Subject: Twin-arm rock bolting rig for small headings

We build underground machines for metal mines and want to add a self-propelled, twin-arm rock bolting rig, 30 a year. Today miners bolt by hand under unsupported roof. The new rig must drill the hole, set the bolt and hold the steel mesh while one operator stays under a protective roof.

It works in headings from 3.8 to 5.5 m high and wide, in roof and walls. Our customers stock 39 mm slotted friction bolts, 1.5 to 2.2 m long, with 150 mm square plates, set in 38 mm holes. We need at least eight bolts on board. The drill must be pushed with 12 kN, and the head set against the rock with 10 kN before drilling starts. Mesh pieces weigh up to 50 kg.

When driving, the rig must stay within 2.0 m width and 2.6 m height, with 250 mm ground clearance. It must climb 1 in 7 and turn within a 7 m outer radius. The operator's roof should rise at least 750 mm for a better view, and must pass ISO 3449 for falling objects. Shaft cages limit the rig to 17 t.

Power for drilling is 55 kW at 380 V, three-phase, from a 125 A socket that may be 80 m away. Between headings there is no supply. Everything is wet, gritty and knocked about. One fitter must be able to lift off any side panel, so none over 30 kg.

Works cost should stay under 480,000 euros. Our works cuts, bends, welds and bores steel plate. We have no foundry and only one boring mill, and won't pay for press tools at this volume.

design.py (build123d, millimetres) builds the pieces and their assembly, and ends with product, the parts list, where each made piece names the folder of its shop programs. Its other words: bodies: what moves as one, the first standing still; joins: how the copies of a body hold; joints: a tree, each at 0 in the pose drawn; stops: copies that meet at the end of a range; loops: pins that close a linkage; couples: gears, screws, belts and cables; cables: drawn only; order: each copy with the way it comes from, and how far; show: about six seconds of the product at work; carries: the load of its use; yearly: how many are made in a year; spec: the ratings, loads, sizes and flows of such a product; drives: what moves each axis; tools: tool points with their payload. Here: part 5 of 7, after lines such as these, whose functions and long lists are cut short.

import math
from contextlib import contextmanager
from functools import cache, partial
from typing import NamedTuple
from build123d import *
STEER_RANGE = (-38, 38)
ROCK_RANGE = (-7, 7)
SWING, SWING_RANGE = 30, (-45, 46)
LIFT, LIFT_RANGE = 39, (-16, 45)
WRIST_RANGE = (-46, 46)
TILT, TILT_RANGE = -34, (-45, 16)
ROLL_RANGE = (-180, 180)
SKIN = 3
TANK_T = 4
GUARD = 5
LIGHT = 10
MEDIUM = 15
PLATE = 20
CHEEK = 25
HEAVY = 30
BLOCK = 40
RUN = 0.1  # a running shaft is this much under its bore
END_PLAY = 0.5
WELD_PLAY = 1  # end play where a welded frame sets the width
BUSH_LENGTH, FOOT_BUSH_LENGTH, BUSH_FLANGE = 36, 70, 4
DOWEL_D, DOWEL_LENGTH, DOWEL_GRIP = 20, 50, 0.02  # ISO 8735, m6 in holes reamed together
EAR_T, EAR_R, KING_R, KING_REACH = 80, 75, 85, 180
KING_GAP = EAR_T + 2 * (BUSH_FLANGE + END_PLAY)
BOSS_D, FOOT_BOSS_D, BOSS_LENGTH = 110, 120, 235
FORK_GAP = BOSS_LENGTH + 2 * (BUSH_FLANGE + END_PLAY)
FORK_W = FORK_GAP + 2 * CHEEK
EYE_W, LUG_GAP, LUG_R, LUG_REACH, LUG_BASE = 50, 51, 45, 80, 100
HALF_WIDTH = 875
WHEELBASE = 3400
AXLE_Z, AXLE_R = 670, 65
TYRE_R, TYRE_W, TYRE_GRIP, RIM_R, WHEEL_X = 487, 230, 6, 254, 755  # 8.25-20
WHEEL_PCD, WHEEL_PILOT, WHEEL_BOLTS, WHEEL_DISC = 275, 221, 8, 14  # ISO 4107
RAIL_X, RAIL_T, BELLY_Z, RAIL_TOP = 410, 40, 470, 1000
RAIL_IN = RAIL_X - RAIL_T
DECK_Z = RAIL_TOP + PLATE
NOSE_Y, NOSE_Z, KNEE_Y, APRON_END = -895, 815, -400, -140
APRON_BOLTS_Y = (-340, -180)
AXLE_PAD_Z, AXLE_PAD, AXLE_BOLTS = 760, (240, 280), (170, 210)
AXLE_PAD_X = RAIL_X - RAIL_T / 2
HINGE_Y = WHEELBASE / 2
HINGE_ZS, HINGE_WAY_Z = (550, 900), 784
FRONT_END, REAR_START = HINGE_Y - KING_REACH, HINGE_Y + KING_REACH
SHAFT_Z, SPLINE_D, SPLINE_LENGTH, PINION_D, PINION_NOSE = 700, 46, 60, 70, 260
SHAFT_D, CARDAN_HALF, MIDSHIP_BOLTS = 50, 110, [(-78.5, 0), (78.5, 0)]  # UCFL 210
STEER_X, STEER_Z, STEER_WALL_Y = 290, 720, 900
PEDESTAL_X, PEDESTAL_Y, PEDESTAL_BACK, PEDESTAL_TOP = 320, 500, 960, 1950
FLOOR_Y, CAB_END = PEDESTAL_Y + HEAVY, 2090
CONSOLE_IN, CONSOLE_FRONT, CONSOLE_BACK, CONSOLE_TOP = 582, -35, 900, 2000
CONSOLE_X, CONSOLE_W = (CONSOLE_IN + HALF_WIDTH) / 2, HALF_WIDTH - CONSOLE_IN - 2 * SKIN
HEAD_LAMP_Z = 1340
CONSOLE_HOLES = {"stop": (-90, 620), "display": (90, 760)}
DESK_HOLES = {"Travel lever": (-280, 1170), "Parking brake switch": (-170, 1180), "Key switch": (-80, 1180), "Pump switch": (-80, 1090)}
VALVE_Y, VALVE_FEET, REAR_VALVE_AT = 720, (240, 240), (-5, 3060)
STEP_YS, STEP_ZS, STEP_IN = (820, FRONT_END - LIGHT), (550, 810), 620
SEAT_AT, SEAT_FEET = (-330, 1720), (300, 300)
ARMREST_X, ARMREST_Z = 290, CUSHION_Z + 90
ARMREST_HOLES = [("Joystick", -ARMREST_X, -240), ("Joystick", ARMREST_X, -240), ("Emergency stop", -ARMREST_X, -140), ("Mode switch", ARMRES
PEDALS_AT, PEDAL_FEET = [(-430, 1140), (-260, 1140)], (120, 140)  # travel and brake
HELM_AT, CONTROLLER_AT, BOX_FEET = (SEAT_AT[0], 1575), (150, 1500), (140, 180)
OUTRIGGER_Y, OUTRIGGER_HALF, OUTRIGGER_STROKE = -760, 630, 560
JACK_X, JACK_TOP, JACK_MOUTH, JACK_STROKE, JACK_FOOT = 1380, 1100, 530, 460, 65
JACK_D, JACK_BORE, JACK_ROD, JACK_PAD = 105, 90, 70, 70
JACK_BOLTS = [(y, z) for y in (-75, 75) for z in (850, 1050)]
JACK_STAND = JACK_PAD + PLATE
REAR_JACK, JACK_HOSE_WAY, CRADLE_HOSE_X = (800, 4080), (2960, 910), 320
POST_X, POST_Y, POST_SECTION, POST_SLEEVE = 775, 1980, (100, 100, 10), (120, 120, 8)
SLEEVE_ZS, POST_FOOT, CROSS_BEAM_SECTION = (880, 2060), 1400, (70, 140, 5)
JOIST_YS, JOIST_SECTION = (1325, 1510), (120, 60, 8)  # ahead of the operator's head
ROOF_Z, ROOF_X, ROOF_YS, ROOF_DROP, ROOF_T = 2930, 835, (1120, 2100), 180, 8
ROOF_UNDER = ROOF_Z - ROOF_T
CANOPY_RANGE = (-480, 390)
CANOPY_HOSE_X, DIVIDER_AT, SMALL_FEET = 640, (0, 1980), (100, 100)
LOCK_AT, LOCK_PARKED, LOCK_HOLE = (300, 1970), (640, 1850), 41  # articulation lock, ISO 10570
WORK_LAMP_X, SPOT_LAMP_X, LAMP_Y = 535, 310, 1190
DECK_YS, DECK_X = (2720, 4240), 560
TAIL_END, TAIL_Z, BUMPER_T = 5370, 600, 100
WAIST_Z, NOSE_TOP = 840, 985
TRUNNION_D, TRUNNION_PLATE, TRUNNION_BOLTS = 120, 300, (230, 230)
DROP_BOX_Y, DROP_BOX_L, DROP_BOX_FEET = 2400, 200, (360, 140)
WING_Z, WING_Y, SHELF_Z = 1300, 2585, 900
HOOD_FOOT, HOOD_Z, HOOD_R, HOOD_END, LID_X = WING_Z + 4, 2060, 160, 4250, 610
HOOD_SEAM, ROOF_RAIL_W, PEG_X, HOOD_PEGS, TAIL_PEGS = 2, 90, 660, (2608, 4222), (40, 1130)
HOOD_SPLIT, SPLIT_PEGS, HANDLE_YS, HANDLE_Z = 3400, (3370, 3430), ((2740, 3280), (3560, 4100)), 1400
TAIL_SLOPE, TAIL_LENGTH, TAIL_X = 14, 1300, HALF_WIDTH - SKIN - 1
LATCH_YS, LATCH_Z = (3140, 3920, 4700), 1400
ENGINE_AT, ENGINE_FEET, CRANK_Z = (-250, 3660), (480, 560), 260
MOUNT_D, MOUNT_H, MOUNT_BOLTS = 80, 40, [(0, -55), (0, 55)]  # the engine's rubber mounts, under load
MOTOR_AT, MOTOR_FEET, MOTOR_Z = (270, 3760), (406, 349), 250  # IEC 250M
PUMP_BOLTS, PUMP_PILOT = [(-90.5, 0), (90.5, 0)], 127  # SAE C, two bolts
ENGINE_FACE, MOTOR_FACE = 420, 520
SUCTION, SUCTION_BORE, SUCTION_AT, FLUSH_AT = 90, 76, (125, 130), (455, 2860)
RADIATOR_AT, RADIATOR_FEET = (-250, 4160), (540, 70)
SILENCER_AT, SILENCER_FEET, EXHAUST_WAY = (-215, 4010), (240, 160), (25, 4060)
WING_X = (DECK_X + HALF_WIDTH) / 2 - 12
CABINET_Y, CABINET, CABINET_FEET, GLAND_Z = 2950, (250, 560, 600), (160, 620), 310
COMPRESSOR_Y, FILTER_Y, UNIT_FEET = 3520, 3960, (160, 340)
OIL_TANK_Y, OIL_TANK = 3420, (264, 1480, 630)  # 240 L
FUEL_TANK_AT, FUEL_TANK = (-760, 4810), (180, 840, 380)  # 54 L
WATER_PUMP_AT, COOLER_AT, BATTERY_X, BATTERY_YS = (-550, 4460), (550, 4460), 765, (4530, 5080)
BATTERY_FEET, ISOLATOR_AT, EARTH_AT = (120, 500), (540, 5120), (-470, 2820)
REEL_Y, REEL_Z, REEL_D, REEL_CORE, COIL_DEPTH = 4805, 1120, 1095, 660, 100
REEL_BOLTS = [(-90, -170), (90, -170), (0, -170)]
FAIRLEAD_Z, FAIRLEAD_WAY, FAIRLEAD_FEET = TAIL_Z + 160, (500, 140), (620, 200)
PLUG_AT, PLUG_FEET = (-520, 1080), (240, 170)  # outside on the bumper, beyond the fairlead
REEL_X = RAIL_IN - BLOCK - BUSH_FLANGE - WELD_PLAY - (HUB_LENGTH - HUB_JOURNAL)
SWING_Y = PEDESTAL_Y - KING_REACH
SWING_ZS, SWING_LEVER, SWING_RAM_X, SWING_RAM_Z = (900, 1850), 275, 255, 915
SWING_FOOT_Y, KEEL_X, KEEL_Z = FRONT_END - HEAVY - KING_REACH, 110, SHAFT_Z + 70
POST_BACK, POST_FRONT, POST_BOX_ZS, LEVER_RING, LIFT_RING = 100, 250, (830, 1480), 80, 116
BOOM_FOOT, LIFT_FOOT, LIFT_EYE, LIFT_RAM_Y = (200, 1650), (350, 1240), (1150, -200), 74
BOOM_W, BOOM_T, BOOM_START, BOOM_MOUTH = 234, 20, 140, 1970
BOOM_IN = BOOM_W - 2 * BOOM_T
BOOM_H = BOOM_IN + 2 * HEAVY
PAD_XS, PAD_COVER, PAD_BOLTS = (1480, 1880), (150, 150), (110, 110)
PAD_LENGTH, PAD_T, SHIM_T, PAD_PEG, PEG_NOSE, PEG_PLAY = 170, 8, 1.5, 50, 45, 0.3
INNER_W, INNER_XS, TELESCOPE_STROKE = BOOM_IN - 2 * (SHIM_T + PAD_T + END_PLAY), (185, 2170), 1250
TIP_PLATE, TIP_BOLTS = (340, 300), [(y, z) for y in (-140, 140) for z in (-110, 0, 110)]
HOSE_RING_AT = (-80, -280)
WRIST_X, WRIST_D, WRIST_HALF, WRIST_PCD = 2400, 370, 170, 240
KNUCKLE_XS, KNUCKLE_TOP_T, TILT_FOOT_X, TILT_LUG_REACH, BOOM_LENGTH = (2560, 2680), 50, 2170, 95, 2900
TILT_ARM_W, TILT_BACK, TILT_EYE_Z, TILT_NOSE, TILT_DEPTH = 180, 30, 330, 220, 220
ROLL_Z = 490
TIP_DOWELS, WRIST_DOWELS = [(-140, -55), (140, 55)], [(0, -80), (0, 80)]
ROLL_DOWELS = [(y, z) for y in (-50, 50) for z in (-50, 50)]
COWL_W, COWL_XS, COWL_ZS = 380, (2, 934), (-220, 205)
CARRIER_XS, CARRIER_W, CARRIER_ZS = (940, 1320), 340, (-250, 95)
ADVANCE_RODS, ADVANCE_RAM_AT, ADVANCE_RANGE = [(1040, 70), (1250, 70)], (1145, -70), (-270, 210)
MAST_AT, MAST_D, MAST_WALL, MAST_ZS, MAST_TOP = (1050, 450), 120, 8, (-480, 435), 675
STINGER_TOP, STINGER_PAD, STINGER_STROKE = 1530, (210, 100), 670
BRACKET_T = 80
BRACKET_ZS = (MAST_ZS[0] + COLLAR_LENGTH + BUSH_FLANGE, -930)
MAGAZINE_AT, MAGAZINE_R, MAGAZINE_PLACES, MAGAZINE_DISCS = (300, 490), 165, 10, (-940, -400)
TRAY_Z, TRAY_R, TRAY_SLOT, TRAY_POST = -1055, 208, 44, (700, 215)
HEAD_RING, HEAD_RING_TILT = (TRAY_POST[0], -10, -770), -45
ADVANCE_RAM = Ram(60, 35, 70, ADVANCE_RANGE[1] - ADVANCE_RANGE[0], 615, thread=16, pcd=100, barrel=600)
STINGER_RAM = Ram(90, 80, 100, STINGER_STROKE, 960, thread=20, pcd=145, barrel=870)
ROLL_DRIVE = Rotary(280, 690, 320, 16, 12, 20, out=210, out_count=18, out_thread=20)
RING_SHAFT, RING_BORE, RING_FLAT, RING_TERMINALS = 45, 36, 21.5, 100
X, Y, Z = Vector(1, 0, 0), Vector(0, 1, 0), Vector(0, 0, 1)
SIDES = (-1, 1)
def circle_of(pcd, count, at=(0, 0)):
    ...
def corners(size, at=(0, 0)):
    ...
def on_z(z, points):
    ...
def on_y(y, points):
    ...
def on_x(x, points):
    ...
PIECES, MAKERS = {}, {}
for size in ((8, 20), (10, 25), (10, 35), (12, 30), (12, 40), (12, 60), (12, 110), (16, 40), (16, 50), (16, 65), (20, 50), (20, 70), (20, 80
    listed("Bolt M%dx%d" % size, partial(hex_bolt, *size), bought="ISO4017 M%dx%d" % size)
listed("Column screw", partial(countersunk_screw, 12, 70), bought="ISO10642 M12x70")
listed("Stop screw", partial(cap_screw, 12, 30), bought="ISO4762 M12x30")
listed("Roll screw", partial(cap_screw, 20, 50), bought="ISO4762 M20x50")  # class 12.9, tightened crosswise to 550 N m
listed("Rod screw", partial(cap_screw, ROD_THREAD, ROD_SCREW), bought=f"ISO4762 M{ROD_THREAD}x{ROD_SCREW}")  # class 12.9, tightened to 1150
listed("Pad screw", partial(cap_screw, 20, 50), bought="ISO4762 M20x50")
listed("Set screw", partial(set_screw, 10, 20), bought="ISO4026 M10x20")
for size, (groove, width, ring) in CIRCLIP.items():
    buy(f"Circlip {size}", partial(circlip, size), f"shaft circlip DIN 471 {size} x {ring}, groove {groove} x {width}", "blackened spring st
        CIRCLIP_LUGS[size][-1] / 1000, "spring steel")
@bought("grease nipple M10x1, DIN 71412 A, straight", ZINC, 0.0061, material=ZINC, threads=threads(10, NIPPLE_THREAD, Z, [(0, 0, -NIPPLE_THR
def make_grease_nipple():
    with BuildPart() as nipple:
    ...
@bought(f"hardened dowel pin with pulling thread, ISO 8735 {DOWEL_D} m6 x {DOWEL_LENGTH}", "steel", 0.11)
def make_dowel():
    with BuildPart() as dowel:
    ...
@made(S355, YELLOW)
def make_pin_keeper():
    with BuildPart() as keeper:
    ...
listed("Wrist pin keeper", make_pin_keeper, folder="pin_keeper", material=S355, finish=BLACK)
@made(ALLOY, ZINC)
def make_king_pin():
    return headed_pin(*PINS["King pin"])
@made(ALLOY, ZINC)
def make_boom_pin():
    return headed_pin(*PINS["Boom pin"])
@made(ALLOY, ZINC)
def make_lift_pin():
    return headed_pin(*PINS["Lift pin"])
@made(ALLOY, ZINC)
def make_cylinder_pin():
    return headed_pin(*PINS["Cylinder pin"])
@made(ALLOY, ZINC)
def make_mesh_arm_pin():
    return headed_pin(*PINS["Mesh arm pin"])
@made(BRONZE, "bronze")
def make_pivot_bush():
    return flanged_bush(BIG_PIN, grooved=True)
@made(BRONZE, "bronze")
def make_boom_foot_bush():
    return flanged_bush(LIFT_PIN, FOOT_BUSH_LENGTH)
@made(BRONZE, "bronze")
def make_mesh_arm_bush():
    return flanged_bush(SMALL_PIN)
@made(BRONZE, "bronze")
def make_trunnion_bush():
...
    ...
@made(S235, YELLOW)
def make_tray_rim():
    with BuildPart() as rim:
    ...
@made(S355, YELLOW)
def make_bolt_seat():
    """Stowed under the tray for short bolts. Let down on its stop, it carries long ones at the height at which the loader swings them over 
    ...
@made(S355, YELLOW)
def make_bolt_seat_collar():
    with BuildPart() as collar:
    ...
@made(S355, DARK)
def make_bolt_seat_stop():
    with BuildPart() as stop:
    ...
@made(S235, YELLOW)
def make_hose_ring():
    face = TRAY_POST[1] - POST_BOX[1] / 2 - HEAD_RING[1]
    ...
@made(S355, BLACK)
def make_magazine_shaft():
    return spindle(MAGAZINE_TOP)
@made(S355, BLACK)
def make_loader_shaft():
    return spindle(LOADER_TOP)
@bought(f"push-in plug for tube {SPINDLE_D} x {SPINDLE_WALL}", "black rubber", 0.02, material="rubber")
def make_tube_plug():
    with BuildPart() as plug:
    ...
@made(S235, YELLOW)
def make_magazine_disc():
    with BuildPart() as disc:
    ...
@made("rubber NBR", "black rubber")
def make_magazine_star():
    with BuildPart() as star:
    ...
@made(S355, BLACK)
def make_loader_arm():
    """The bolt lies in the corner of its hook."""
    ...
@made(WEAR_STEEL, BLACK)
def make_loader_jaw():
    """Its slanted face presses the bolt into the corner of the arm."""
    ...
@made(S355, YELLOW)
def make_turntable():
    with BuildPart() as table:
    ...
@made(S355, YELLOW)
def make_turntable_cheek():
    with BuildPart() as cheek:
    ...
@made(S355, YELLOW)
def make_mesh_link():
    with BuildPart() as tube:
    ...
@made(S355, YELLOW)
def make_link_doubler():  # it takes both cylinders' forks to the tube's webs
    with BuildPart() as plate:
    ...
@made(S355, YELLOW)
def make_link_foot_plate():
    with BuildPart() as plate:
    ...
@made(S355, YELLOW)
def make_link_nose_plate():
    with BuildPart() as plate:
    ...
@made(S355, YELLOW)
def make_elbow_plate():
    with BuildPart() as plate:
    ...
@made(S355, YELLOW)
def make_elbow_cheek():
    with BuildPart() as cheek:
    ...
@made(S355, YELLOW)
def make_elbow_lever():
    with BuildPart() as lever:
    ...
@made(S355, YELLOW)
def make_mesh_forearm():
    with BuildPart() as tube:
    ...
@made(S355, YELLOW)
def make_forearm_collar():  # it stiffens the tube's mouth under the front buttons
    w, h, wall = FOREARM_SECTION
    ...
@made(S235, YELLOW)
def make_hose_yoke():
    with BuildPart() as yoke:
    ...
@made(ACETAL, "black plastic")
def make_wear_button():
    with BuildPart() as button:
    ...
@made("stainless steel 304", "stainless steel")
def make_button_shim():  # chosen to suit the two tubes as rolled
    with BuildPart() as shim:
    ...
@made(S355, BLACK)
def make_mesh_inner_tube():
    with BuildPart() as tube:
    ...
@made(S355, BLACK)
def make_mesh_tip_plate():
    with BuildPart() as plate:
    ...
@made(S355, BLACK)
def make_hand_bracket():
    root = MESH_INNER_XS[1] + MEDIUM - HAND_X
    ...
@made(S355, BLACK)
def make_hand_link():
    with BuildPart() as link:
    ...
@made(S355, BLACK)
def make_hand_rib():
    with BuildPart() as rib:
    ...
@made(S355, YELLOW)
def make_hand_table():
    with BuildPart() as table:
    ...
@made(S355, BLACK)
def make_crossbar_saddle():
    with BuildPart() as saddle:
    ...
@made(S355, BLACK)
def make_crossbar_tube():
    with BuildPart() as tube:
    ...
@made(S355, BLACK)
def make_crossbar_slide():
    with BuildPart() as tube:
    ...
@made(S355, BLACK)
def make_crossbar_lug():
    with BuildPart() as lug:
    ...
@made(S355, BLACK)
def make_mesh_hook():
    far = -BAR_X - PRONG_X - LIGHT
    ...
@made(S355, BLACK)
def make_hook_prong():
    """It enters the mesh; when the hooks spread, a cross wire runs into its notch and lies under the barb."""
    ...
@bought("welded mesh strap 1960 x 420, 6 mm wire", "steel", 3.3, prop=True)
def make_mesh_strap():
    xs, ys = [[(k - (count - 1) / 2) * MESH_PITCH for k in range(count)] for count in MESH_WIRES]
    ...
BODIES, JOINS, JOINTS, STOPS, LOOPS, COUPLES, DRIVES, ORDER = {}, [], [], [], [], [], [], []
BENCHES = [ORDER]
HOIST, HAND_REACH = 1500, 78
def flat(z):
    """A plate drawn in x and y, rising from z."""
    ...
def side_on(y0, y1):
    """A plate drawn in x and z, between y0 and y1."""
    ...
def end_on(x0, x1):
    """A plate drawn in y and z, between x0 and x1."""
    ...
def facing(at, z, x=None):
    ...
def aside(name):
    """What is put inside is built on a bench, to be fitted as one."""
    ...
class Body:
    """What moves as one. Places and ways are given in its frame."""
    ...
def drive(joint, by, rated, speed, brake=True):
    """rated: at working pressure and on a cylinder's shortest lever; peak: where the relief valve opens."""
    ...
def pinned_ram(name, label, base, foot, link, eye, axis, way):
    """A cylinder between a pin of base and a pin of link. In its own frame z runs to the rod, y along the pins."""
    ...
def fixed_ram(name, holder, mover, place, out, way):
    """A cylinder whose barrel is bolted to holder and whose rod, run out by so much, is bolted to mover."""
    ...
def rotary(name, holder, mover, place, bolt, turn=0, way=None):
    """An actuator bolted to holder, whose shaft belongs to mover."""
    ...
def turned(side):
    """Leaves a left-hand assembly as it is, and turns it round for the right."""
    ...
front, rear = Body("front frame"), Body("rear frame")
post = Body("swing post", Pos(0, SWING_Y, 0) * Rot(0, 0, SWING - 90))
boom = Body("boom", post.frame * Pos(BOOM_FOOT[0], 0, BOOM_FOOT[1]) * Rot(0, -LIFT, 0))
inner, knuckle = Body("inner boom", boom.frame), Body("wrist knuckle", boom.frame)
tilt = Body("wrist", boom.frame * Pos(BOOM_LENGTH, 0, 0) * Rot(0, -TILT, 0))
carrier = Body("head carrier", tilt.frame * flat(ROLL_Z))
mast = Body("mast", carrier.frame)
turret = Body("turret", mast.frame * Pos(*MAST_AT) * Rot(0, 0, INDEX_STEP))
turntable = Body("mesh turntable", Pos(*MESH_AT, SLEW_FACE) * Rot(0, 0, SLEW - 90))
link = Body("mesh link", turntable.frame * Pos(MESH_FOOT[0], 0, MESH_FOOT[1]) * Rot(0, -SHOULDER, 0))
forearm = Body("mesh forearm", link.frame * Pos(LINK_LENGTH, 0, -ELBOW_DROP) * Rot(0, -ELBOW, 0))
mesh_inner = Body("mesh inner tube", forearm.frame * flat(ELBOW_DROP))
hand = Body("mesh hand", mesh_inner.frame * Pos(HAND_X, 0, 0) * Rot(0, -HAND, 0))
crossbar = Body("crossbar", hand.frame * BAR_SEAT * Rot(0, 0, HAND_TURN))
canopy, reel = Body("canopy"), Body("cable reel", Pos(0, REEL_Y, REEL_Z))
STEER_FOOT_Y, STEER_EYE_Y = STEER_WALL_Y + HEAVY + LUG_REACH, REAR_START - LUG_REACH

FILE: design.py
def weld_front_frame():
    wall = front.put("Front bulkhead", side_on(FRONT_END - HEAVY, FRONT_END))
    for z in HINGE_ZS:
        front.fork(facing((0, HINGE_Y, z), Z, -Y), wall, "King lug", KING_GAP, HEAVY)
    for side in SIDES:
        front.fork(facing((side * SWING_RAM_X, SWING_FOOT_Y, SWING_RAM_Z), Z, Y), wall, "King lug", KING_GAP, HEAVY)
    rails = [front.put("Front rail", end_on(side * RAIL_IN, side * RAIL_X), X * side, weld=wall) for side in SIDES]
    steering_wall = front.put("Steering wall", side_on(STEER_WALL_Y, STEER_WALL_Y + HEAVY), weld=rails)
    for side in SIDES:
        front.fork(facing((side * STEER_X, STEER_FOOT_Y, STEER_Z), Z, -Y), steering_wall)
    belly = front.put("Front belly plate", flat(BELLY_Z), -Z * 300, weld=[*rails, wall, steering_wall])
    face = front.put("Pedestal face", side_on(PEDESTAL_Y, FLOOR_Y), weld=rails)
    for z in SWING_ZS:
        front.fork(facing((0, SWING_Y, z), Z, Y), face, "King lug", KING_GAP, HEAVY)
    keels = [front.put("Pedestal keel", end_on(side * KEEL_X, side * (KEEL_X - PLATE)), weld=[face, steering_wall, belly, wall]) for side in SIDES]
    floor = front.put("Cab floor", flat(RAIL_TOP), weld=[*rails, wall, face, *keels])
    cheeks = [front.put("Pedestal side", end_on(side * PEDESTAL_X, side * (PEDESTAL_X - PLATE)), weld=[face, floor]) for side in SIDES]
    front.put("Pedestal back", side_on(PEDESTAL_BACK, PEDESTAL_BACK + MEDIUM), weld=cheeks)
    top = front.put("Pedestal top", flat(PEDESTAL_TOP), weld=[face, *cheeks])
    front.put("Control desk", flat(PEDESTAL_TOP + CHEEK - LIGHT), weld=top)
    seat_floor = front.put("Seat floor", flat(RAIL_TOP), weld=floor)
    for side, rail in zip(SIDES, rails):
        box = front.at(Pos(0, OUTRIGGER_Y, AXLE_Z) * turned(side) * Pos(0, SLEEVE_W / 2, 0))
        sleeve = box.put("Outrigger sleeve", way=X, weld=rails)
        box.put("Sleeve end", end_on(-OUTRIGGER_HALF - LIGHT, -OUTRIGGER_HALF), -X, weld=sleeve)
        front.put("Axle pad", Pos(side * AXLE_PAD_X, 0, AXLE_PAD_Z), -Z * 400, weld=rail)
        guard_wall = front.put("Mudguard wall", flat(AXLE_Z) * end_on(side * RAIL_X, side * (RAIL_X + LIGHT)), X * side, weld=rail)
        front.put("Mudguard", Pos(min(side * (RAIL_X + LIGHT), side * (HALF_WIDTH - LIGHT)), 0, AXLE_Z), X * side, weld=guard_wall)
        steps = front.at(Pos(min(side * RAIL_X, side * (HALF_WIDTH - LIGHT)), 0, 0))
        stringers = [steps.put("Step cheek", side_on(y, y + LIGHT), X * side, weld=[root, floor]) for y, root in zip(STEP_YS, (rail, wall))]
        for z in STEP_ZS:
            front.put("Step tread", Pos(side * (STEP_IN + HALF_WIDTH - LIGHT) / 2, (sum(STEP_YS) + LIGHT) / 2, z), X * side, weld=stringers)
        front.put("Step stile", end_on(side * HALF_WIDTH, side * (HALF_WIDTH - LIGHT)), X * side, weld=[seat_floor, stringers[1]])
        post_sleeve = front.put("Post sleeve", Pos(side * POST_X, POST_Y) * turned(side), weld=seat_floor)
        front.put("Sleeve foot", Pos(side * POST_X, POST_Y, SLEEVE_ZS[0] - PLATE), -Z * 100, weld=post_sleeve)
        front.put("Sill rib", Pos(side * POST_X, 0) * end_on(-PLATE / 2, PLATE / 2), -Z * 600, weld=[seat_floor, post_sleeve, stringers[1]])
        flank = POST_X + POST_SLEEVE[0] / 2
        front.put("Post brace", end_on(side * flank, side * (flank + PLATE)), X * side, weld=[seat_floor, post_sleeve])
    sleeves = ["Outrigger sleeve-1", "Outrigger sleeve-2"]
    for side, rail in zip(SIDES, rails):
        corner = Pos(side * RAIL_X, OUTRIGGER_Y + SLEEVE_W / 2, AXLE_Z + SLEEVE_H / 2) * turned(side)
        front.put("Sleeve gusset", corner * side_on(-PLATE / 2, PLATE / 2), Z * 100, weld=[rail, sleeves[1]])
        front.put("Sleeve strap", Pos(side * (OUTRIGGER_HALF - STRAP_W / 2), OUTRIGGER_Y, AXLE_Z + SLEEVE_H / 2), Z * 100, weld=sleeves)
    front.put("Sleeve strap", Pos(0, OUTRIGGER_Y, AXLE_Z - SLEEVE_H / 2 - HEAVY), -Z * 100, weld=sleeves)
    bumper = front.put("Front bumper", side_on(NOSE_Y - PLATE, NOSE_Y), -Y, weld=rails)
    for side in SIDES:
        front.put("Bumper cheek", end_on(side * RAIL_IN, side * RAIL_X), -Y * 200, weld=bumper)


def fit_wheels(axle, name, way, *inside):
    """The axle goes in with its hubs; what is returned is the two wheels' bodies, still without rims and tyres."""
    wheels = [Body(f"{name} {hand_of} wheel", axle.frame * turned(side)) for side, hand_of in zip(SIDES, ("right", "left"))]
    casing = axle.place(f"{name.capitalize()} axle")
    hubs = [wheel.place(f"{name.capitalize()} hub") for wheel in wheels]
    axle.step([casing, *hubs, *inside], way)
    for wheel, hub in zip(wheels, hubs):
        wheel.joint(wheel.name, "hinge", axle, (BRAKE_END, 0, 0), X)
        drive(wheel.name, [casing, hub], 6000, 330)  # a quarter of what the one motor on the drop box gives
    return wheels


def mount_wheel(wheel):
    with aside(wheel.name):
        wheel.put("Tyre", Pos(WHEEL_X, 0, 0), -X * 300, press=wheel.put("Wheel rim"))
    wheel.fit(wheel.name, X * 400)
    wheel.screw("M20x50", X, on_x(HUB_FACE + WHEEL_DISC, WHEEL_HOLES))


def weld_jack_plate(seat, beam):
    """seat: at the jack's axis on the floor, with x outward."""
    plate = seat.put("Jack plate", end_on(-JACK_STAND, -JACK_PAD), X, weld=beam)
    seat.put("Jack gusset", Pos(-JACK_STAND, SLEEVE_W / 2) * side_on(-PLATE / 2, PLATE / 2), Z * 100, weld=[plate, beam])


def fit_jack(seat, name):
    leg = Body(f"{name} leg", seat.frame)
    with aside(name):
        seat.step(pair := [seat.place("Jack barrel"), leg.place("Jack rod")], Z)
        leg.put("Jack foot", way=-Z * 100)
        leg.screw("Pad screw", -Z, [(0, 0, 24)])
    seat.fit(name, [X * 10, -Z * 700])
    seat.screw("M16x40", X, on_x(PLATE - JACK_PAD, JACK_BOLTS), -Z * 600)
    leg.joint(name, "slide", seat, (0, 0, JACK_MOUTH), Z, (0, JACK_STROKE))
    drive(name, pair, 130000, 60)


def fit_outrigger(side, hand_of):
    name = f"{hand_of} outrigger"
    frame = Pos(0, OUTRIGGER_Y, 0) * turned(side)
    beam = Body(name, frame)
    jack, line = beam.at(Pos(JACK_X, 0, 0)), Pos(0, SLEEVE_W / 2, AXLE_Z)
    box = front.at(frame * line)
    pair = fixed_ram("Outrigger", box, beam, facing((-OUTRIGGER_HALF, 0, 0), X, Z), OUTRIGGER_STROKE, X)
    box.screw("M12x30", -X, [(-OUTRIGGER_HALF - LIGHT, 0, 0)])
    with aside(name):
        weld_jack_plate(jack, jack.put("Outrigger beam", line * Pos(-JACK_STAND, 0, 0)))
    beam.fit(name, X)
    beam.at(line).screw("M12x40", X, [(JACK_X - JACK_PAD, 0, 0)])
    beam.joint(name, "slide", front, (OUTRIGGER_HALF, SLEEVE_W / 2, AXLE_Z), X, (-OUTRIGGER_STROKE, 0))
    drive(name, pair, 16000, 100)
    fit_jack(jack, f"front {hand_of} jack")


def rear_jack_seat(side):
    return rear.at(Pos(side * REAR_JACK[0], REAR_JACK[1], 0) * turned(side))


def weld_rear_frame():
    wall = rear.put("Rear bulkhead", side_on(REAR_START, REAR_START + HEAVY))
    ears = [rear.put("King ear", facing((0, HINGE_Y, z - EAR_T / 2), Z, Y), -Y, weld=wall) for z in HINGE_ZS]
    for side in SIDES:
        rear.fork(facing((side * STEER_X, STEER_EYE_Y, STEER_Z), Z, Y), wall)
    rails = [rear.put("Rear rail", end_on(side * RAIL_IN, side * RAIL_X), X * side, weld=wall) for side in SIDES]
    rear.put("Lock lug", flat(NOSE_TOP - HEAVY), weld=wall)
    rear.put("Rear belly plate", flat(BELLY_Z), -Z * 300, weld=rails)
    for side in SIDES:
        rear.put("Cradle wall", side_on(WHEELBASE + side * PINION_NOSE, WHEELBASE + side * (PINION_NOSE + HEAVY)), weld=rails)
    tails = [rear.put("Tail rail", end_on(side * RAIL_IN, side * RAIL_X), X * side, weld=rail) for side, rail in zip(SIDES, rails)]
    bumper = rear.put("Rear bumper", side_on(TAIL_END, TAIL_END + BUMPER_T), Y, weld=tails)
    deck = rear.put("Engine deck", flat(RAIL_TOP), weld=rails)
    rear.put("Earth bar", Pos(*EARTH_AT, DECK_Z), Z * 100, weld=deck)
    for side, hand_of, rail, tail in zip(SIDES, ("Right", "Left"), rails, tails):
        seat, out = rear_jack_seat(side), X * side
        flank = end_on(side * HALF_WIDTH, side * (HALF_WIDTH - GUARD))
        weld_jack_plate(seat, seat.put("Rear jack beam", Pos(-JACK_STAND, SLEEVE_W / 2, AXLE_Z), X, weld=rail))
        wing_wall = rear.put("Wing wall", end_on(side * DECK_X, side * (DECK_X - LIGHT)), weld=deck)
        top = rear.put(f"{hand_of} wing top", flat(WING_Z - LIGHT), weld=wing_wall)
        skirt = rear.put("Wing skirt", flank, out, weld=top)
        rear.put("Wing nose", Pos(min(side * DECK_X, side * (HALF_WIDTH - GUARD)), 0, 0), -Y * 500, weld=skirt)
        shelf = rear.put(f"{hand_of} tail shelf", flat(SHELF_Z - LIGHT), out, weld=[tail, bumper])
        rear.put("Tail skirt", flank, out, weld=shelf)
        rear.put("Locker side", flank, out, weld=[shelf, skirt])
        for y in LATCH_YS[:2]:
            rear.put("Latch post", Pos(0, y) * end_on(side * (HALF_WIDTH - SKIN), side * (HALF_WIDTH - SKIN - LIGHT)), weld=top)
        for piece, foot in (("Front hood post", top), ("Middle hood post", top), ("Tail hood post", [shelf, bumper])):
            rear.put(piece, end_on(side * PEG_X - PLATE / 2, side * PEG_X + PLATE / 2), weld=foot)
        rear.put("Tail latch post", Pos(0, LATCH_YS[2]) * end_on(side * (TAIL_X - SKIN), side * (TAIL_X - SKIN - LIGHT)), weld=shelf)
    for z, ear in zip(HINGE_ZS, ears):
        rear.bushes("Pivot bush", Pos(0, HINGE_Y, z), EAR_T, ear)
        rear.at(facing((0, HINGE_Y, z - EAR_T / 2), Z, Y)).nipple(*EAR_NIPPLE)


def fit_rear_axle():
    axle = Body("rear axle", Pos(0, WHEELBASE, AXLE_Z))
    seats = [rear.at(facing((0, WHEELBASE + side * (PINION_NOSE - BLOCK), SHAFT_Z), Y * side, X)) for side in SIDES]
    for k, seat in enumerate(seats):
        with aside(f"trunnion {k + 1}"):
            seat.put("Trunnion bush", way=-Z * 60, press=seat.put("Trunnion plate"))
            seat.nipple(*TRUNNION_NIPPLE)
    with aside("rear axle"):
        wheels = fit_wheels(axle, "rear", Z, rear.place("Axle pinion", Pos(0, WHEELBASE - PINION_NOSE, SHAFT_Z)))
        for k, seat in enumerate(seats):
            seat.fit(f"trunnion {k + 1}", Z * 100)
    rear.fit("rear axle", -Z * 450)
    for seat in seats:
        seat.screw("M20x70", Z, on_z(BLOCK + HEAVY, corners(TRUNNION_BOLTS)))
    axle.joint("axle rocking", "hinge", rear, (0, 0, SHAFT_Z - AXLE_Z), Y, ROCK_RANGE, holds_by="load")
    STOPS.extend({"joint": "axle rocking", "at": end, "between": ["Rear axle-1", f"Rear rail-{n}"]} for end, n in zip(ROCK_RANGE, (2, 1)))
    return wheels


def fit_transmission():
    rear.put("Rear drive shaft", Pos(0, DROP_BOX_Y + DROP_BOX_L / 2, SHAFT_Z), -Y)
    rear.put("Drop box", Pos(0, DROP_BOX_Y, BELLY_Z + PLATE), [-Y * 100, Z * 600])
    rear.screw("M16x40", Z, on_z(BELLY_Z + 2 * PLATE, corners(DROP_BOX_FEET, (0, DROP_BOX_Y))))
    sleeve, slip = [Body(name, Pos(0, HINGE_Y + side * CARDAN_HALF, SHAFT_Z)) for name, side in zip(("cardan sleeve", "cardan slip"), SIDES)]
    rear.step([rear.place("Cardan yoke", slip.frame), slip.place("Cardan slip"), sleeve.place("Cardan sleeve"),
               front.place("Front cardan shaft", sleeve.frame * turned(-1))], -Y)
    sleeve.joint("cardan joint", "hinge", front, (0, 0, 0), Z)
    slip.joint("cardan slip", "slide", sleeve, (0, -CARDAN_HALF, 0), Y, (-20, 0))
    LOOPS.append({"between": [slip.name, rear.name], "at": list(slip.point(0, 0, 0)), "axis": list(Z)})


def bolt_down(body, piece, at, feet, bolt="M10x25", t=LIGHT, overhang=0, way=Z):
    seat = body.at(Pos(*at))
    seat.put(piece, way=way)
    for side in SIDES:
        seat.screw(bolt, Z, [(x, y, t) for x, y in corners(feet) if x * side > 0], *[X * (side * overhang), Z * HOIST] * bool(overhang))
    return seat


def fit_tank(name, tank, ports, at, sides=(("side", ()),) * 2):
    seat = rear.at(Pos(*at))
    shell = seat.at(flat(LIGHT))
    with aside(name):
        base = seat.put(f"{name} base")
        wrap = shell.put(f"{name} wrap", weld=base)
        end = shell.put(f"{name} end", side_on(-tank[1] / 2, TANK_T - tank[1] / 2), -Y, weld=[base, wrap])
        walls = [base, wrap, end]
        if f"{name} baffle" in PIECES:
            walls.append(shell.put(f"{name} baffle", side_on(0, TANK_T), X, weld=base))
        for side, (piece, fittings) in zip(SIDES, sides):
            wall = shell.put(f"{name} {piece}", end_on(side * tank[0] / 2, side * (tank[0] / 2 - TANK_T)), X * side, weld=walls)
            for fitting, _, y, z in fittings:
                shell.put(fitting, facing((side * tank[0] / 2, y, z), X * side, Y * side), X * side, weld=wall)
        for fitting, _, x, y in ports:
            shell.put(fitting, Pos(x, y, tank[2]), weld=wrap)
    seat.fit(name, Z)
    seat.screw("M10x25", Z, on_z(LIGHT, corners(tank_feet(tank))))


def fit_power_pack():
    under = rear.at(facing((*SILENCER_AT, RAIL_TOP), -Z, -X))
    under.put("Silencer", way=Z * 500)
    under.screw("M10x25", Z, on_z(LIGHT, corners(SILENCER_FEET)))
    for at in corners(ENGINE_FEET, ENGINE_AT):
        mount = rear.at(Pos(*at, DECK_Z))
        mount.put("Engine mount")
        mount.screw("M10x25", Z, on_z(LIGHT, MOUNT_BOLTS))
    engine = bolt_down(rear, "Diesel engine", (*ENGINE_AT, DECK_Z), ENGINE_FEET, "M12x40", MOUNT_H + PLATE)
    bolt_down(rear, "Radiator", (*RADIATOR_AT, DECK_Z), RADIATOR_FEET)
    motor = bolt_down(rear, "Main motor", (*MOTOR_AT, DECK_Z), MOTOR_FEET, "M20x50", HEAVY, overhang=29)
    for seat, pump, y, z in ((engine, "Travel pump", ENGINE_FACE, CRANK_Z), (motor, "Main pump", MOTOR_FACE, MOTOR_Z)):
        face = seat.at(facing((0, -y, z), -Y, X))
        face.put(pump, way=[Z * 30, Y * 900])
        face.screw("M16x40", Z, on_z(PLATE, PUMP_BOLTS))
    bolt_down(rear, "Valve bank", (*REAR_VALVE_AT, DECK_Z), VALVE_FEET)
    bolt_down(rear, "Flushing valve", (*FLUSH_AT, DECK_Z), SMALL_FEET)
    fit_tank("Oil tank", OIL_TANK, OIL_PORTS, (WING_X, OIL_TANK_Y, WING_Z), (("pump side", OIL_OUTLET), ("side", OIL_SERVICE)))
    bolt_down(rear, "Water pump", (*WATER_PUMP_AT, SHELF_Z), UNIT_FEET)
    fit_tank("Fuel tank", FUEL_TANK, FUEL_PORTS, (*FUEL_TANK_AT, SHELF_Z))
    bolt_down(rear, "Compressor", (-WING_X, COMPRESSOR_Y, WING_Z), UNIT_FEET)
    bolt_down(rear, "Air filter", (-WING_X, FILTER_Y, WING_Z), UNIT_FEET)
    bolt_down(rear, "Oil cooler", (*COOLER_AT, SHELF_Z), UNIT_FEET)
    for y in BATTERY_YS:
        bolt_down(rear, "Battery", (BATTERY_X, y, SHELF_Z), BATTERY_FEET)
    bolt_down(rear, "Battery isolator", (*ISOLATOR_AT, SHELF_Z), BOX_FEET)
    cabinet = rear.at(Pos(-WING_X, CABINET_Y, WING_Z))
    with aside("cabinet"):
        cabinet.step([cabinet.place("Cabinet"), cabinet.place("Main switch", facing(MAIN_SWITCH_AT, -Y, X))], Z)
        for piece, y, z in SWITCHGEAR:
            rail = cabinet.at(facing((CABINET[0] / 2 - CABINET_BACK, y, z), -X, -Y))
            rail.put(piece, way=Z * 300)
            rail.screw("M8x20", Z, on_z(8, GEAR_FEET))
        cabinet.put("Cabinet door", end_on(-CABINET[0] / 2 - SKIN, -CABINET[0] / 2), -X)
        cabinet.screw("M8x20", -X, [(x - SKIN, y, z) for x, y, z in DOOR_HOLES])
    cabinet.fit("cabinet", Z)
    cabinet.screw("M10x25", Z, on_z(LIGHT, corners(CABINET_FEET)))


def fit_reel():
    seats = [facing((side * RAIL_IN, 0, 0), X * -side, Y * -side) for side in SIDES]
    stand = Body(rear.name, reel.frame)
    for k, seat in enumerate(seats):
        with aside(f"reel bearing {k + 1}"):
            stand.at(seat).put("Pivot bush", facing(Z * BLOCK, -Z), Z * 60, press=stand.put("Reel bearing plate", seat))
            stand.at(seat).nipple(*REEL_NIPPLE)
    with aside("cable reel"):
        drum = reel.put("Reel drum")
        reel.put("Cable bush", flat(REEL_CORE / 2 - GUARD), -Z * 60, press=drum)
        for side, seat, hub in zip(SIDES, seats, ("Slip ring hub", "Drive hub")):
            flange = reel.put("Reel flange", end_on(side * REEL_X, side * (REEL_X - LIGHT)), X * side, weld=drum)
            reel.put(hub, seat * flat(BUSH_FLANGE + WELD_PLAY), X * side, weld=flange)
        BENCHES[-1].append({"put": [reel.place("Trailing cable")], "in_place": "wound"})
        for k, side in enumerate(SIDES):
            stand.fit(f"reel bearing {k + 1}", X * (side * 100))
    reel.fit("cable reel", Z)
    for seat in seats:
        stand.at(seat).screw("M20x70", -Z, on_z(-RAIL_T, REEL_BOLTS))
    rotary("Slip ring", stand, reel, seats[0], "M10x25", way=[-Z * 90, Y * 900])
    reel.at(seats[0]).screw("Set screw", -X, [(-RING_FLAT - 20, 0, BUSH_FLANGE + WELD_PLAY + RING_SCREW_Z)])
    motor = rotary("Reel motor", stand, reel, seats[1], "M10x25")
    mouth = rear.at(facing((0, TAIL_END + BUMPER_T, FAIRLEAD_Z), Y, X))
    mouth.put("Fairlead", way=Z * 200)
    mouth.screw("M12x30", Z, on_z(LIGHT, corners(FAIRLEAD_FEET)))
    parking = rear.at(facing((PLUG_AT[0], TAIL_END + BUMPER_T, PLUG_AT[1]), Y, X))
    parking.put("Mains plug", way=Z * 200)
    parking.screw("M12x30", Z, on_z(LIGHT, corners(PLUG_FEET)))
    reel.joint("cable reel", "hinge", rear, (0, 0, 0), X)
    drive("cable reel", motor, 400, 120, brake=False)


def weld_roof_rails(seat, piece, z, lid):
    return [seat.put(piece, flat(z + MEDIUM / 2) * Rot(0, 90 - 90 * side, 0) * flat(-MEDIUM / 2), -Z * 100, weld=lid) for side in SIDES]


def fit_hoods():
    tail = rear.at(TAIL_FRAME)
    with aside("tail roof"):
        lid = tail.put("Tail lid", flat(-SKIN))
        rails = weld_roof_rails(tail, "Tail hood rail", -SKIN - MEDIUM, lid)
        tail.put("Tail panel", side_on(TAIL_LENGTH, TAIL_LENGTH + SKIN), Y, weld=[lid, *rails])
        for piece, (x, z) in zip(("Head lamp", "Head lamp", "Emergency stop", "Water inlet"), (*TAIL_LAMPS, TAIL_STOP, WATER_INLET)):
            tail.panel_part(piece, facing((x, TAIL_LENGTH + SKIN, z), Y, X), SKIN)
    rear.fit("tail roof", Z)
    tail.screw("M12x30", Z, [(side * PEG_X, y, -SKIN) for side in SIDES for y in TAIL_PEGS])
    with aside("engine roof"):
        lid = rear.put("Hood lid", flat(HOOD_Z - SKIN))
        rails = weld_roof_rails(rear, "Hood rail", ROOF_RAIL_Z, lid)
        rear.put("Hood front", side_on(WING_Y - SKIN, WING_Y), -Y, weld=[lid, *rails])
    rear.fit("engine roof", Z)
    rear.screw("M12x30", Z, [(side * PEG_X, y, HOOD_Z - SKIN) for side in SIDES for y in HOOD_PEGS + SPLIT_PEGS])
    for side, hand_of in zip(SIDES, ("Right", "Left")):
        tail.put(f"{hand_of} tail side", way=[Z * 12, X * (side * 400)])
        for piece, ys in zip((f"{hand_of} hood door", f"{hand_of} hood side"), HANDLE_YS):
            with aside(piece.lower()):
                sheet = rear.put(piece)
                for y in ys:
                    rear.put("Hood handle", facing((side * HALF_WIDTH, y, HANDLE_Z), X * side, Y * side), X * (side * 50), weld=sheet)
            rear.fit(piece.lower(), [Z * 12, X * (side * 400)])
        for y in LATCH_YS:
            rear.put("Hood latch", facing((side * (HALF_WIDTH if y < HOOD_END else TAIL_X), y, LATCH_Z), X * side, Y), X * (side * HAND_REACH))

def fit_cab():
    for at in on_y(PEDESTAL_Y, PEDESTAL_HOSE_WAYS):
        seat = front.at(facing(at, -Y, X))
        plate = seat.put("Hose plate", way=Z * 100)
        seat.screw("M12x30", Z, on_z(GUARD, HOSE_PLATE_BOLTS))
        seat.put("Hose grommet", flat(GUARD), Z * 60, press=plate)
    front.put("Hose grommet", Pos(*MESH_HOSE_WAY, PEDESTAL_TOP + CHEEK), Z * 60, press="Pedestal top-1")
    for piece, at in (("Steering unit", HELM_AT), ("Controller", CONTROLLER_AT)):
        wall = front.at(facing((at[0], PEDESTAL_BACK + MEDIUM, at[1]), Y, X))
        wall.put(piece, way=Z * 300)
        wall.screw("M8x20", Z, on_z(8, corners(BOX_FEET)), -Y * 900, reach=700)
    for side, hand_of, instrument in zip(SIDES, ("right", "left"), ("Display", "Pressure gauge")):
        bolt_down(front, "Valve bank", (side * CONSOLE_X, VALVE_Y, DECK_Z), VALVE_FEET)
        console = front.at(Pos(side * CONSOLE_X, 0, 0))
        with aside(f"{hand_of} console"):
            wrap = console.put("Console wrap")
            back = console.put("Console back", way=Y, weld=wrap)
            for out, piece in ((side, "Console outer side"), (-side, "Console inner side")):
                for y, z, turn in CONSOLE_LUGS:
                    lug_place = end_on(out * CONSOLE_W / 2, out * (CONSOLE_W / 2 - PLATE)) * Pos(y, z) * Rot(0, 0, turn)
                    console.put("Console lug", lug_place, X * out, weld=back if turn == 180 else wrap)
                console.put(piece, end_on(out * CONSOLE_W / 2, out * (CONSOLE_W / 2 + SKIN)), X * out)
                console.screw("M8x20", X * out, on_x(out * (CONSOLE_W / 2 + SKIN), CONSOLE_SCREWS))
            console.panel_part("Head lamp", facing((0, CONSOLE_FRONT, HEAD_LAMP_Z), -Y, X), SKIN)
            for piece, at in zip(("Emergency stop", instrument), CONSOLE_HOLES.values()):
                console.panel_part(piece, Pos(*at, CONSOLE_TOP), SKIN)
        console.fit(f"{hand_of} console", Z)
        console.screw("M8x20", Z, on_z(DECK_Z + SKIN, CONSOLE_BOLTS))
    for piece, at in DESK_HOLES.items():
        front.panel_part(piece, Pos(*at, PEDESTAL_TOP + CHEEK), LIGHT)
    for at in PEDALS_AT:
        bolt_down(front, "Pedal", (*at, DECK_Z), PEDAL_FEET, "M8x20", 8, way=Z * 200)
    bolt_down(front, "Flow divider", (*DIVIDER_AT, DECK_Z), SMALL_FEET)
    front.put("Lock pin", Pos(*LOCK_PARKED, DECK_Z), Z * 120, rests="Seat floor-1")
    seat = bolt_down(front, "Seat", (*SEAT_AT, DECK_Z), SEAT_FEET, way=[Z * 100, Y * 100, Z * HOIST])
    for piece, x, y in ARMREST_HOLES:
        seat.panel_part(piece, Pos(x, y, ARMREST_Z), GUARD, reach=130)


def fit_canopy():
    feet = [(side * POST_X, POST_Y) for side in SIDES]
    pairs = [fixed_ram("Canopy", front, canopy, facing((*at, SLEEVE_ZS[0]), Z, X * -at[0]), -CANOPY_RANGE[0], Z) for at in feet]
    front.screw("M16x50", -Z, on_z(SLEEVE_ZS[0] - PLATE, feet))
    with aside("canopy"):
        roof = canopy.put("Canopy roof")
        posts = [canopy.put("Canopy post", Pos(*at), -Z, weld=canopy.put("Post cap", Pos(*at, ROOF_UNDER - PLATE), -Z, weld=roof)) for at in feet]
        canopy.put("Canopy cross beam", Pos(0, POST_Y, ROOF_UNDER - CROSS_BEAM_SECTION[1] / 2), -Z * 1700, weld=[roof, *posts])
        rafters = [canopy.put("Canopy rafter", end_on(x - MEDIUM / 2, x + MEDIUM / 2), -Y, weld=[roof, upright]) for (x, _), upright in zip(feet, posts)]
        for y in JOIST_YS:
            canopy.put("Canopy joist", Pos(0, y, ROOF_UNDER - JOIST_SECTION[1] / 2), -Z * 300, weld=[roof, *rafters])
        canopy.put("Canopy brow", side_on(ROOF_YS[0] - ROOF_T, ROOF_YS[0]), -Y, weld=roof)
        canopy.put("Canopy back", side_on(ROOF_YS[1], ROOF_YS[1] + ROOF_T), Y, weld=roof)
        for side in SIDES:
            for piece, x in (("Work lamp", WORK_LAMP_X), ("Spot lamp", SPOT_LAMP_X)):
                canopy.panel_part(piece, facing((side * x, LAMP_Y, ROOF_UNDER), -Z, X), ROOF_T)
    canopy.fit("canopy", Z * 1700)
    canopy.screw("M16x50", Z, on_z(ROOF_Z, feet))
    canopy.joint("canopy", "slide", front, (POST_X, POST_Y, SLEEVE_ZS[1]), Z, CANOPY_RANGE)
    drive("canopy", pairs[0], 130000, 50)  # both cylinders together; one is named


def build_carrier():
    weld_front_frame()
    wheels = fit_wheels(front.at(flat(AXLE_Z)), "front", -Z * 450)
    for side in SIDES:
        front.screw("M20x50", -Z, on_z(AXLE_PAD_Z - CHEEK, corners(AXLE_BOLTS, (side * AXLE_PAD_X, 0))))
    # The midship bearing comes up through a window of the belly plate, and in by the keel's mouth
    midship, by_window = front.at(facing((0, FRONT_END - HEAVY, SHAFT_Z), -Y, X)), [X * 240, -Y * 500]
    midship.put("Midship bearing", way=[Z * 180, *by_window])
    midship.screw("M16x40", Z, on_z(16, MIDSHIP_BOLTS), *by_window, reach=180)
    for side, hand_of in zip(SIDES, ("right", "left")):
        foot, eye = (side * STEER_X, STEER_FOOT_Y, STEER_Z), (side * STEER_X, STEER_EYE_Y, STEER_Z)
        steering = pinned_ram("Steering", f"{hand_of} steering", front, foot, rear, eye, Z * side, Z * 900)
        front.pin("Cylinder pin", foot, Z, f"Cylinder lug-{3 + side}")
    with aside("rear frame"):
        weld_rear_frame()
        wheels += fit_rear_axle()
        fit_transmission()
    rear.fit("rear frame", Y * 1700)
    for z, toward, lug in zip(HINGE_ZS, (Z, -Z), ("King lug-2", "King lug-3")):
        front.pin("King pin", (0, HINGE_Y, z), toward, lug, pliers=[X * 600, -Z * 500])
    for side, hand_of in zip(SIDES, ("right", "left")):
        rear.pin("Cylinder pin", (side * STEER_X, STEER_EYE_Y, STEER_Z), Z, f"Cylinder lug-{7 + side}", pliers=[X * (side * 300), -Z * 500])
        fit_outrigger(side, hand_of)
        fit_jack(rear_jack_seat(side), f"rear {hand_of} jack")
    rear.joint("steering", "hinge", front, (0, HINGE_Y, HINGE_ZS[1]), Z, STEER_RANGE)
    drive("steering", steering, 25000, 15)  # both cylinders together; one is named
    for wheel in wheels:
        mount_wheel(wheel)
    fit_reel()
    fit_power_pack()
    fit_cab()
    fit_canopy()


def bush_boss(body, at, bush, d, length, seat, nipple):
    """Bushes and grease nipple of a pivot boss."""
    body.bushes(bush, facing(at, Y), length, seat)
    body.nipple(Vector(at) + nipple * (d / 2), nipple)


def build_swing_post():
    eyes = [(0, side * SWING_LEVER, SWING_RAM_Z) for side in SIDES]
    for side, hand_of, eye in zip(SIDES, ("right", "left"), eyes):
        foot = (side * SWING_RAM_X, SWING_FOOT_Y, SWING_RAM_Z)
        pair = pinned_ram("Swing", f"{hand_of} swing", front, foot, post, eye, Z * -side, Z * 2500)
        front.pin("King pin", foot, -Z, f"King lug-{6 + side}", Z * 200, pliers=[X * (side * -80), -Z * 600])
    with aside("swing post"):
        web = post.put("Swing web", end_on(POST_BACK, POST_BACK + PLATE))
        ears = [post.put("King ear", flat(z - EAR_T / 2), -X, weld=web) for z in SWING_ZS]
        cheeks = [post.put("Swing cheek", side_on(side * FORK_GAP / 2, side * FORK_W / 2), Y * side, weld=[web, *ears]) for side in SIDES]
        for side, cheek in zip(SIDES, cheeks):
            for x, z in (BOOM_FOOT, LIFT_FOOT):
                post.put("Lift ring", Pos(x, 0, z) * side_on(side * FORK_GAP / 2, side * FORK_W / 2), Y * (side * 50), weld=cheek)
        wall = post.put("Swing front", end_on(POST_FRONT - PLATE, POST_FRONT), X, weld=cheeks)
        post.put("Swing lid", flat(POST_BOX_ZS[1]), X, weld=[web, wall, *cheeks])
        for z in (SWING_RAM_Z + KING_GAP / 2, SWING_RAM_Z - KING_GAP / 2 - HEAVY):
            lever = post.put("Swing lever", flat(z), X, weld=[wall, *cheeks])
            for side in SIDES:
                post.put("Lever ring", Pos(0, side * SWING_LEVER, z), Z * 50, weld=lever)
        for z, ear in zip(SWING_ZS, ears):
            post.bushes("Pivot bush", flat(z), EAR_T, ear)
            post.at(flat(z - EAR_T / 2)).nipple(*EAR_NIPPLE)
    front.fit("swing post", -Y)
    for z, lug in zip(SWING_ZS, ("King lug-9", "King lug-11")):
        past = [-X * 320, Z * HOIST]
        front.pin("King pin", (0, SWING_Y, z), -Z, lug, *past, pliers=past if z > RAIL_TOP else [-X * 200, -Y * 100, -Z * 600])
    for k, eye in enumerate(eyes):
        post.at(Pos(*eye) * turned(-1)).pin("King pin", (0, 0, 0), -Z, f"Lever ring-{k + 1}", -X * 100, Z * HOIST)
    post.joint("boom swing", "hinge", front, (0, 0, SWING_ZS[1]), Z, SWING_RANGE, SWING)
    drive("boom swing", pair, 100000, 8)  # both cylinders together; one is named
    front.put("Apron", way=[Z * 40, -Y * 900])
    front.screw("M10x25", Z, [(side * AXLE_PAD_X, y, RAIL_TOP + GUARD) for side in SIDES for y in APRON_BOLTS_Y])


def build_boom():
    tip = INNER_XS[1] + HEAVY
    with aside("inner boom"):
        low = inner.put("Inner boom flange", flat(-INNER_W / 2))
        sides = [inner.put("Inner boom web", side_on(side * INNER_W / 2, side * (INNER_W / 2 - MEDIUM)), weld=low) for side in SIDES]
        box = [low, *sides, inner.put("Inner boom flange", flat(INNER_W / 2 - CHEEK), weld=sides)]
        inner.put("Inner boom tail", end_on(INNER_XS[0] - LIGHT, INNER_XS[0]), -X * 100, weld=box)
        plate = inner.put("Boom tip plate", end_on(INNER_XS[1], tip), X, weld=box)
        hanger = inner.put("Hose hanger", end_on(INNER_XS[1], tip), -Z, weld=plate)
        inner.put("Ring liner", facing((INNER_XS[1] + PLATE / 2, *HOSE_RING_AT), X), -X * 60, press=hanger)
        telescope = fixed_ram("Telescope", boom, inner, facing((BOOM_START + HEAVY, 0, 0), X, Z), 0, -X * 2100)
        inner.screw("M20x50", X, [(tip, 0, 0)])
    with aside("boom"):
        wall = boom.put("Boom bulkhead", end_on(BOOM_START, BOOM_START + HEAVY))
        flanges = [boom.put("Boom flange", flat(min(side * BOOM_IN, side * BOOM_H) / 2), Z * side, weld=wall) for side in SIDES]
        webs = [boom.put("Boom side", side_on(side * BOOM_IN / 2, side * BOOM_W / 2), Y * side, weld=flanges) for side in SIDES]
        for side, web in zip(SIDES, webs):
            boom.put("Lift lug", side_on(side * BOOM_W / 2, side * (BOOM_W / 2 + CHEEK)), Y * side, weld=web)
        boom.put("Boom collar", end_on(BOOM_MOUTH, BOOM_MOUTH + PLATE), X, weld=webs + flanges)
        boom.put("Hose guard", weld=flanges[1])
        foot = boom.put("Boom foot boss", facing((0, 0, 0), Y, Z), Y, weld=webs)
        bush_boss(boom, (0, 0, 0), "Boom foot bush", FOOT_BOSS_D, BOSS_LENGTH, foot, Z)
        boom.fit("inner boom", X * 2000)
        boom.screw("M20x50", -X, [(BOOM_START, 0, 0)], Z * 300, reach=55)
        for x in PAD_XS:
            by_the_mouth = [X * ((BOOM_MOUTH + PLATE + INNER_XS[1]) / 2 - x), Z * 300]
            for peg, across, size in (("Side pad peg", Y, BOOM_W), ("Flange pad peg", Z, BOOM_H)):
                for out in (across, -across):
                    lining, seat = [boom.at(facing(X * x + out * (span / 2), out, X)) for span in (BOOM_IN, size)]
                    lining.put("Wear pad", flat(-SHIM_T - PAD_T), by_the_mouth)
                    lining.put("Pad shim", flat(-SHIM_T), by_the_mouth)
                    seat.put(peg, way=Z * 100)
                    seat.put("Pad cover", way=Z * 100)
                    seat.screw("M12x30", Z, on_z(MEDIUM, corners(PAD_BOLTS)))
                    seat.nipple(Z * MEDIUM, Z)
    boom.fit("boom", X * 600)
    post.pin("Lift pin", (BOOM_FOOT[0], 0, BOOM_FOOT[1]), Y, "Lift ring-1")
    for side, hand_of in zip(SIDES, ("right", "left")):
        y = side * LIFT_RAM_Y
        lift = pinned_ram("Lift", f"{hand_of} lift", post, (LIFT_FOOT[0], y, LIFT_FOOT[1]), boom, (LIFT_EYE[0], y, LIFT_EYE[1]), Y, (X + Z) * 300)
    for body, (x, z) in ((post, LIFT_FOOT), (boom, LIFT_EYE)):
        body.put("Eye spacer", facing((x, -EYE_SPACER / 2, z), Y), (X - Z) * 120)
    post.pin("Lift pin", (LIFT_FOOT[0], 0, LIFT_FOOT[1]), Y, "Lift ring-2")
    boom.pin("Lift pin", (LIFT_EYE[0], 0, LIFT_EYE[1]), Y, "Lift lug-1", spacer=PIN_SPACER)
    boom.joint("boom lift", "hinge", post, (0, 0, 0), -Y, LIFT_RANGE, LIFT)
    drive("boom lift", lift, 185000, 6)  # both cylinders together; one is named
    inner.joint("boom telescope", "slide", boom, (BOOM_MOUTH, 0, 0), X, (0, TELESCOPE_STROKE))
    drive("boom telescope", telescope, 120000, 150)


def build_wrist():
    centre = Pos(WRIST_X, 0, 0)
    inner.step(swing := [inner.place("Wrist actuator housing", centre), knuckle.place("Wrist actuator shaft", centre)], X * 300)
    for side in SIDES:
        inner.screw("M20x50", -X, [(INNER_XS[1], y, z) for y, z in TIP_BOLTS if y * side > 0], Y * (side * 200))
    inner.dowels(-X, on_x(INNER_XS[1] + HEAVY, TIP_DOWELS), ["Boom tip plate-1", swing[0]])
    roof = KNUCKLE_ROOF + KNUCKLE_TOP_T
    foot, eye = (TILT_FOOT_X, 0, roof + TILT_LUG_REACH), (TILT_BACK - LUG_REACH, 0, TILT_EYE_Z)
    with aside("knuckle"):
        web = knuckle.put("Knuckle web", end_on(KNUCKLE_XS[1] - 50, KNUCKLE_XS[1]))
        cheeks = [knuckle.put("Knuckle cheek", side_on(side * FORK_GAP / 2, side * FORK_W / 2), Y * side, weld=web) for side in SIDES]
        bottom = knuckle.put("Knuckle bottom", flat(-WRIST_HALF - CHEEK), -Z, weld=[web, *cheeks])
        top = knuckle.put("Knuckle top", flat(KNUCKLE_ROOF), weld=[web, *cheeks])
        knuckle.fork(facing(foot, Y, -Z), top, "Tilt lug")
    knuckle.fit("knuckle", X * 600)
    hub = knuckle.at(centre)
    hub.put("Knuckle shim", flat(WRIST_HALF), Y * 400)
    for side, bolt, face, plate in ((-1, "M20x50", WRIST_HALF + CHEEK, bottom), (1, "M20x80", roof, top)):
        hub.screw(bolt, Z * side, on_z(side * face, WRIST_HOLES), reach=90)
        hub.dowels(Z * side, on_z(side * WRIST_HALF, WRIST_DOWELS), [plate, swing[1]])
    knuckle.joint("wrist swing", "hinge", inner, (WRIST_X, 0, 0), Z, WRIST_RANGE)
    drive("wrist swing", swing, 36000, 8)

    roll_line, slope = tilt.at(flat(ROLL_Z)), TILT_FRONT[1] - TILT_FRONT[0]
    with aside("wrist"):
        back = tilt.put("Tilt back", end_on(TILT_BACK, TILT_BACK + PLATE))
        arms = [tilt.put("Tilt arm", side_on(side * TILT_ARM_W / 2, side * (TILT_ARM_W / 2 - PLATE)), Y * side, weld=back) for side in SIDES]
        tilt.put("Tilt front", facing(TILT_FRONT[0], slope.cross(Y), slope), X, weld=arms)
        decks = [roll_line.put("Tilt deck", flat(z), X, weld=[back, *arms]) for z in (-TILT_DEPTH / 2, TILT_DEPTH / 2 - LIGHT)]
        tilt.fork(facing(eye, Y, X), back, "Wrist lug")
        flange = roll_line.put("Roll flange", end_on(TILT_NOSE, TILT_NOSE + HEAVY), X, weld=arms + decks)
        for side in SIDES:
            roll_line.put("Cowl stay", Pos(0, side * COWL_BOLT_Y) * side_on(-PLATE / 2, PLATE / 2), weld=flange)
        pivot = tilt.put("Boom boss", facing((0, 0, 0), Y, -Z), Y, weld=arms)
        bush_boss(tilt, (0, 0, 0), "Pivot bush", BOSS_D, BOSS_LENGTH, pivot, -Z)
    knuckle.fit("wrist", X * 500)
    knuckle.pin("Boom pin", (BOOM_LENGTH, 0, 0), Y, "Knuckle cheek-1")
    pair = pinned_ram("Tilt", "tilt", knuckle, foot, tilt, eye, -Y, X * 300)
    knuckle.pin("Cylinder pin", foot, Y, "Tilt lug-2")
    tilt.pin("Cylinder pin", eye, Y, "Wrist lug-2")
    tilt.joint("wrist tilt", "hinge", knuckle, (0, 0, 0), -Y, TILT_RANGE, TILT)
    drive("wrist tilt", pair, 44000, 8)

    roll = rotary("Roll actuator", roll_line, carrier, facing((CARRIER_XS[0], 0, 0), X, -Z), "M16x50")
    roll_line.dowels(-X, [(TILT_NOSE + DOWEL_LENGTH / 2, side * ROLL_DRIVE.pcd / 2, 0) for side in SIDES], [flange, roll[0]])
    carrier.joint("head roll", "hinge", tilt, (CARRIER_XS[0], 0, 0), X, ROLL_RANGE)
    drive("head roll", roll, 24000, 15)
    with aside("cowl"):
        wrap = roll_line.put("Cowl wrap")
        for side in SIDES:
            roll_line.put("Cowl side", side_on(side * COWL_W / 2, side * (COWL_W / 2 - SKIN)), Y * side, weld=wrap)
    roll_line.fit("cowl", Z * 500)
    roll_line.screw("M8x20", Z, [(x, side * COWL_BOLT_Y, COWL_ZS[1]) for x in COWL_STAY_XS for side in SIDES])


def build_head_carrier():
    with aside("head carrier"):
        back = carrier.put("Carrier back", end_on(CARRIER_XS[0], CARRIER_XS[0] + CHEEK))
        guides = [carrier.put("Carrier guide", flat(z), X, weld=back) for z in CARRIER_ZS]
        for side, piece in zip(SIDES, ("Carrier side", "Carrier mast side")):
            carrier.put(piece, side_on(side * CARRIER_W / 2, side * (CARRIER_W / 2 + MEDIUM)), Y * side, weld=[back, *guides])
        for z, guide in zip(CARRIER_ZS, guides):
            for at in ADVANCE_RODS:
                carrier.put("Pivot bush", facing((*at, z + BLOCK), -Z), [Z * 60, X * 400], press=guide)
            for nipple in GUIDE_NIPPLES:
                carrier.at(flat(z)).nipple(*nipple)
    carrier.fit("head carrier", X * 300)
    carrier.screw("Roll screw", X, on_x(CARRIER_XS[0] + CHEEK, ROLL_SCREWS))
    carrier.dowels(X, [(CARRIER_XS[0], y, z) for z, y in ROLL_DOWELS], [back, "Roll actuator shaft-1"])
    gland = CARRIER_ZS[1] + BLOCK + RAM_FLANGE
    pair = fixed_ram("Advance", carrier, mast, Pos(*ADVANCE_RAM_AT, gland - ADVANCE_RAM.barrel), -ADVANCE_RANGE[0], Z * 700)
    carrier.screw("M10x25", Z, on_z(gland, circle_of(ADVANCE_RAM.pcd, 4, ADVANCE_RAM_AT)))
    carrier.put("Carrier lid", end_on(CARRIER_XS[1], CARRIER_XS[1] + SKIN), X * 100)
    carrier.screw("M8x20", X, on_x(CARRIER_XS[1] + SKIN, CARRIER_LID_BOLTS))
    mast.joint("head advance", "slide", carrier, (*ADVANCE_RODS[0], 0), Z, ADVANCE_RANGE)
    drive("head advance", pair, 39000, 100)


def build_mast():
    axis = mast.at(Pos(*MAST_AT))
    with aside("mast"):
        head = mast.put("Mast head", flat(MAST_ZS[1]))
        axis.put("Upper mast collar", flat(MAST_ZS[1] + HEAVY), weld=head)
        column = axis.put("Mast column", way=-Z * 400, weld=head)
        axis.put("Mast plug", flat(MAST_BOTTOM), -Z * 100, weld=column)
        mast.put("Mast crown", flat(MAST_ZS[1] + HEAVY), weld=head)
        for at in ADVANCE_RODS:
            mast.put("Advance rod", Pos(*at), -Y * 400)
        mast.screw("Rod screw", Z, on_z(MAST_ZS[1] + HEAVY, ADVANCE_RODS))
    mast.fit("mast", Z)
    mast.screw("M16x50", Z, [(*ADVANCE_RAM_AT, MAST_ZS[1] + HEAVY)])
    collar = axis.at(flat(BRACKET_ZS[0] + BRACKET_T + BUSH_FLANGE + END_PLAY))
    collar.put("Thrust collar", way=-Z * 2200)
    for out in (X, Y, -X, -Y):
        collar.screw("Set screw", out, [out * (MAST_D / 2 - RUN + 20) + Z * (BLOCK / 2)])
    for z, name in zip(BRACKET_ZS, ("upper bracket", "lower bracket")):
        with aside(name):
            turret.bushes("Trunnion bush", flat(z + BRACKET_T / 2), BRACKET_T, turret.put("Cross bracket", flat(z)))
            turret.at(flat(z)).nipple(*BRACKET_NIPPLE)
    with aside("mast foot"):
        foot = mast.put("Mast foot", flat(MAST_ZS[0] - HEAVY))
        axis.put("Lower mast collar", flat(MAST_ZS[0]), weld=foot)
        upright = mast.put("Tray post", Pos(*TRAY_POST), -Z, weld=foot)
        tray = mast.put("Magazine tray", flat(TRAY_Z - CHEEK), -Z, weld=upright)
        mast.put("Tray rim", Pos(*MAGAZINE_AT, TRAY_Z - CHEEK) * Rot(0, 0, 22), -Z, weld=tray)
        eye = mast.at(Pos(*HEAD_RING) * Rot(0, HEAD_RING_TILT, 0))
        eye.put("Ring liner", way=Z * 60, press=eye.put("Hose ring", flat(-PLATE / 2), -Y, weld=upright))
    for name in ("upper bracket", "mast foot", "lower bracket"):
        mast.fit(name, -Z * 2100)
    mast.screw("Rod screw", -Z, on_z(MAST_ZS[0] - HEAVY, ADVANCE_RODS))
    stinger = Body("stinger", axis.frame)
    gland, seat = MAST_TOP + RAM_FLANGE, STINGER_TOP - STINGER_PAD[1]
    pair = fixed_ram("Stinger", axis, stinger, flat(gland - STINGER_RAM.barrel), STINGER_STROKE, Z * 800)
    axis.screw("M10x25", Z, on_z(gland, circle_of(STINGER_RAM.pcd, 4)))
    stinger.put("Stinger pad", flat(seat), Z * 100)
    stinger.screw("Pad screw", Z, [(0, 0, seat + STINGER_SOCKET + CHEEK)])
    stinger.joint("stinger", "slide", mast, (0, 0, MAST_TOP), Z, (-STINGER_STROKE, 0))
    drive("stinger", pair, 10800, 100)


FEEDS = [("drill", "Rock drill", "Shank adapter"), ("bolt", "Bolt driver", "Driver dolly")]
GUIDE_JAWS, LOADER_JAWS = ("bolt guide 1", "bolt guide 2"), ("loader jaw 1", "loader jaw 2")
CENTRALIZERS, BIT_CLEAR, COUPLING_NEAR = ("centralizer 1", "centralizer 2"), 120, 2300  # the jaws are shut between these two feeds
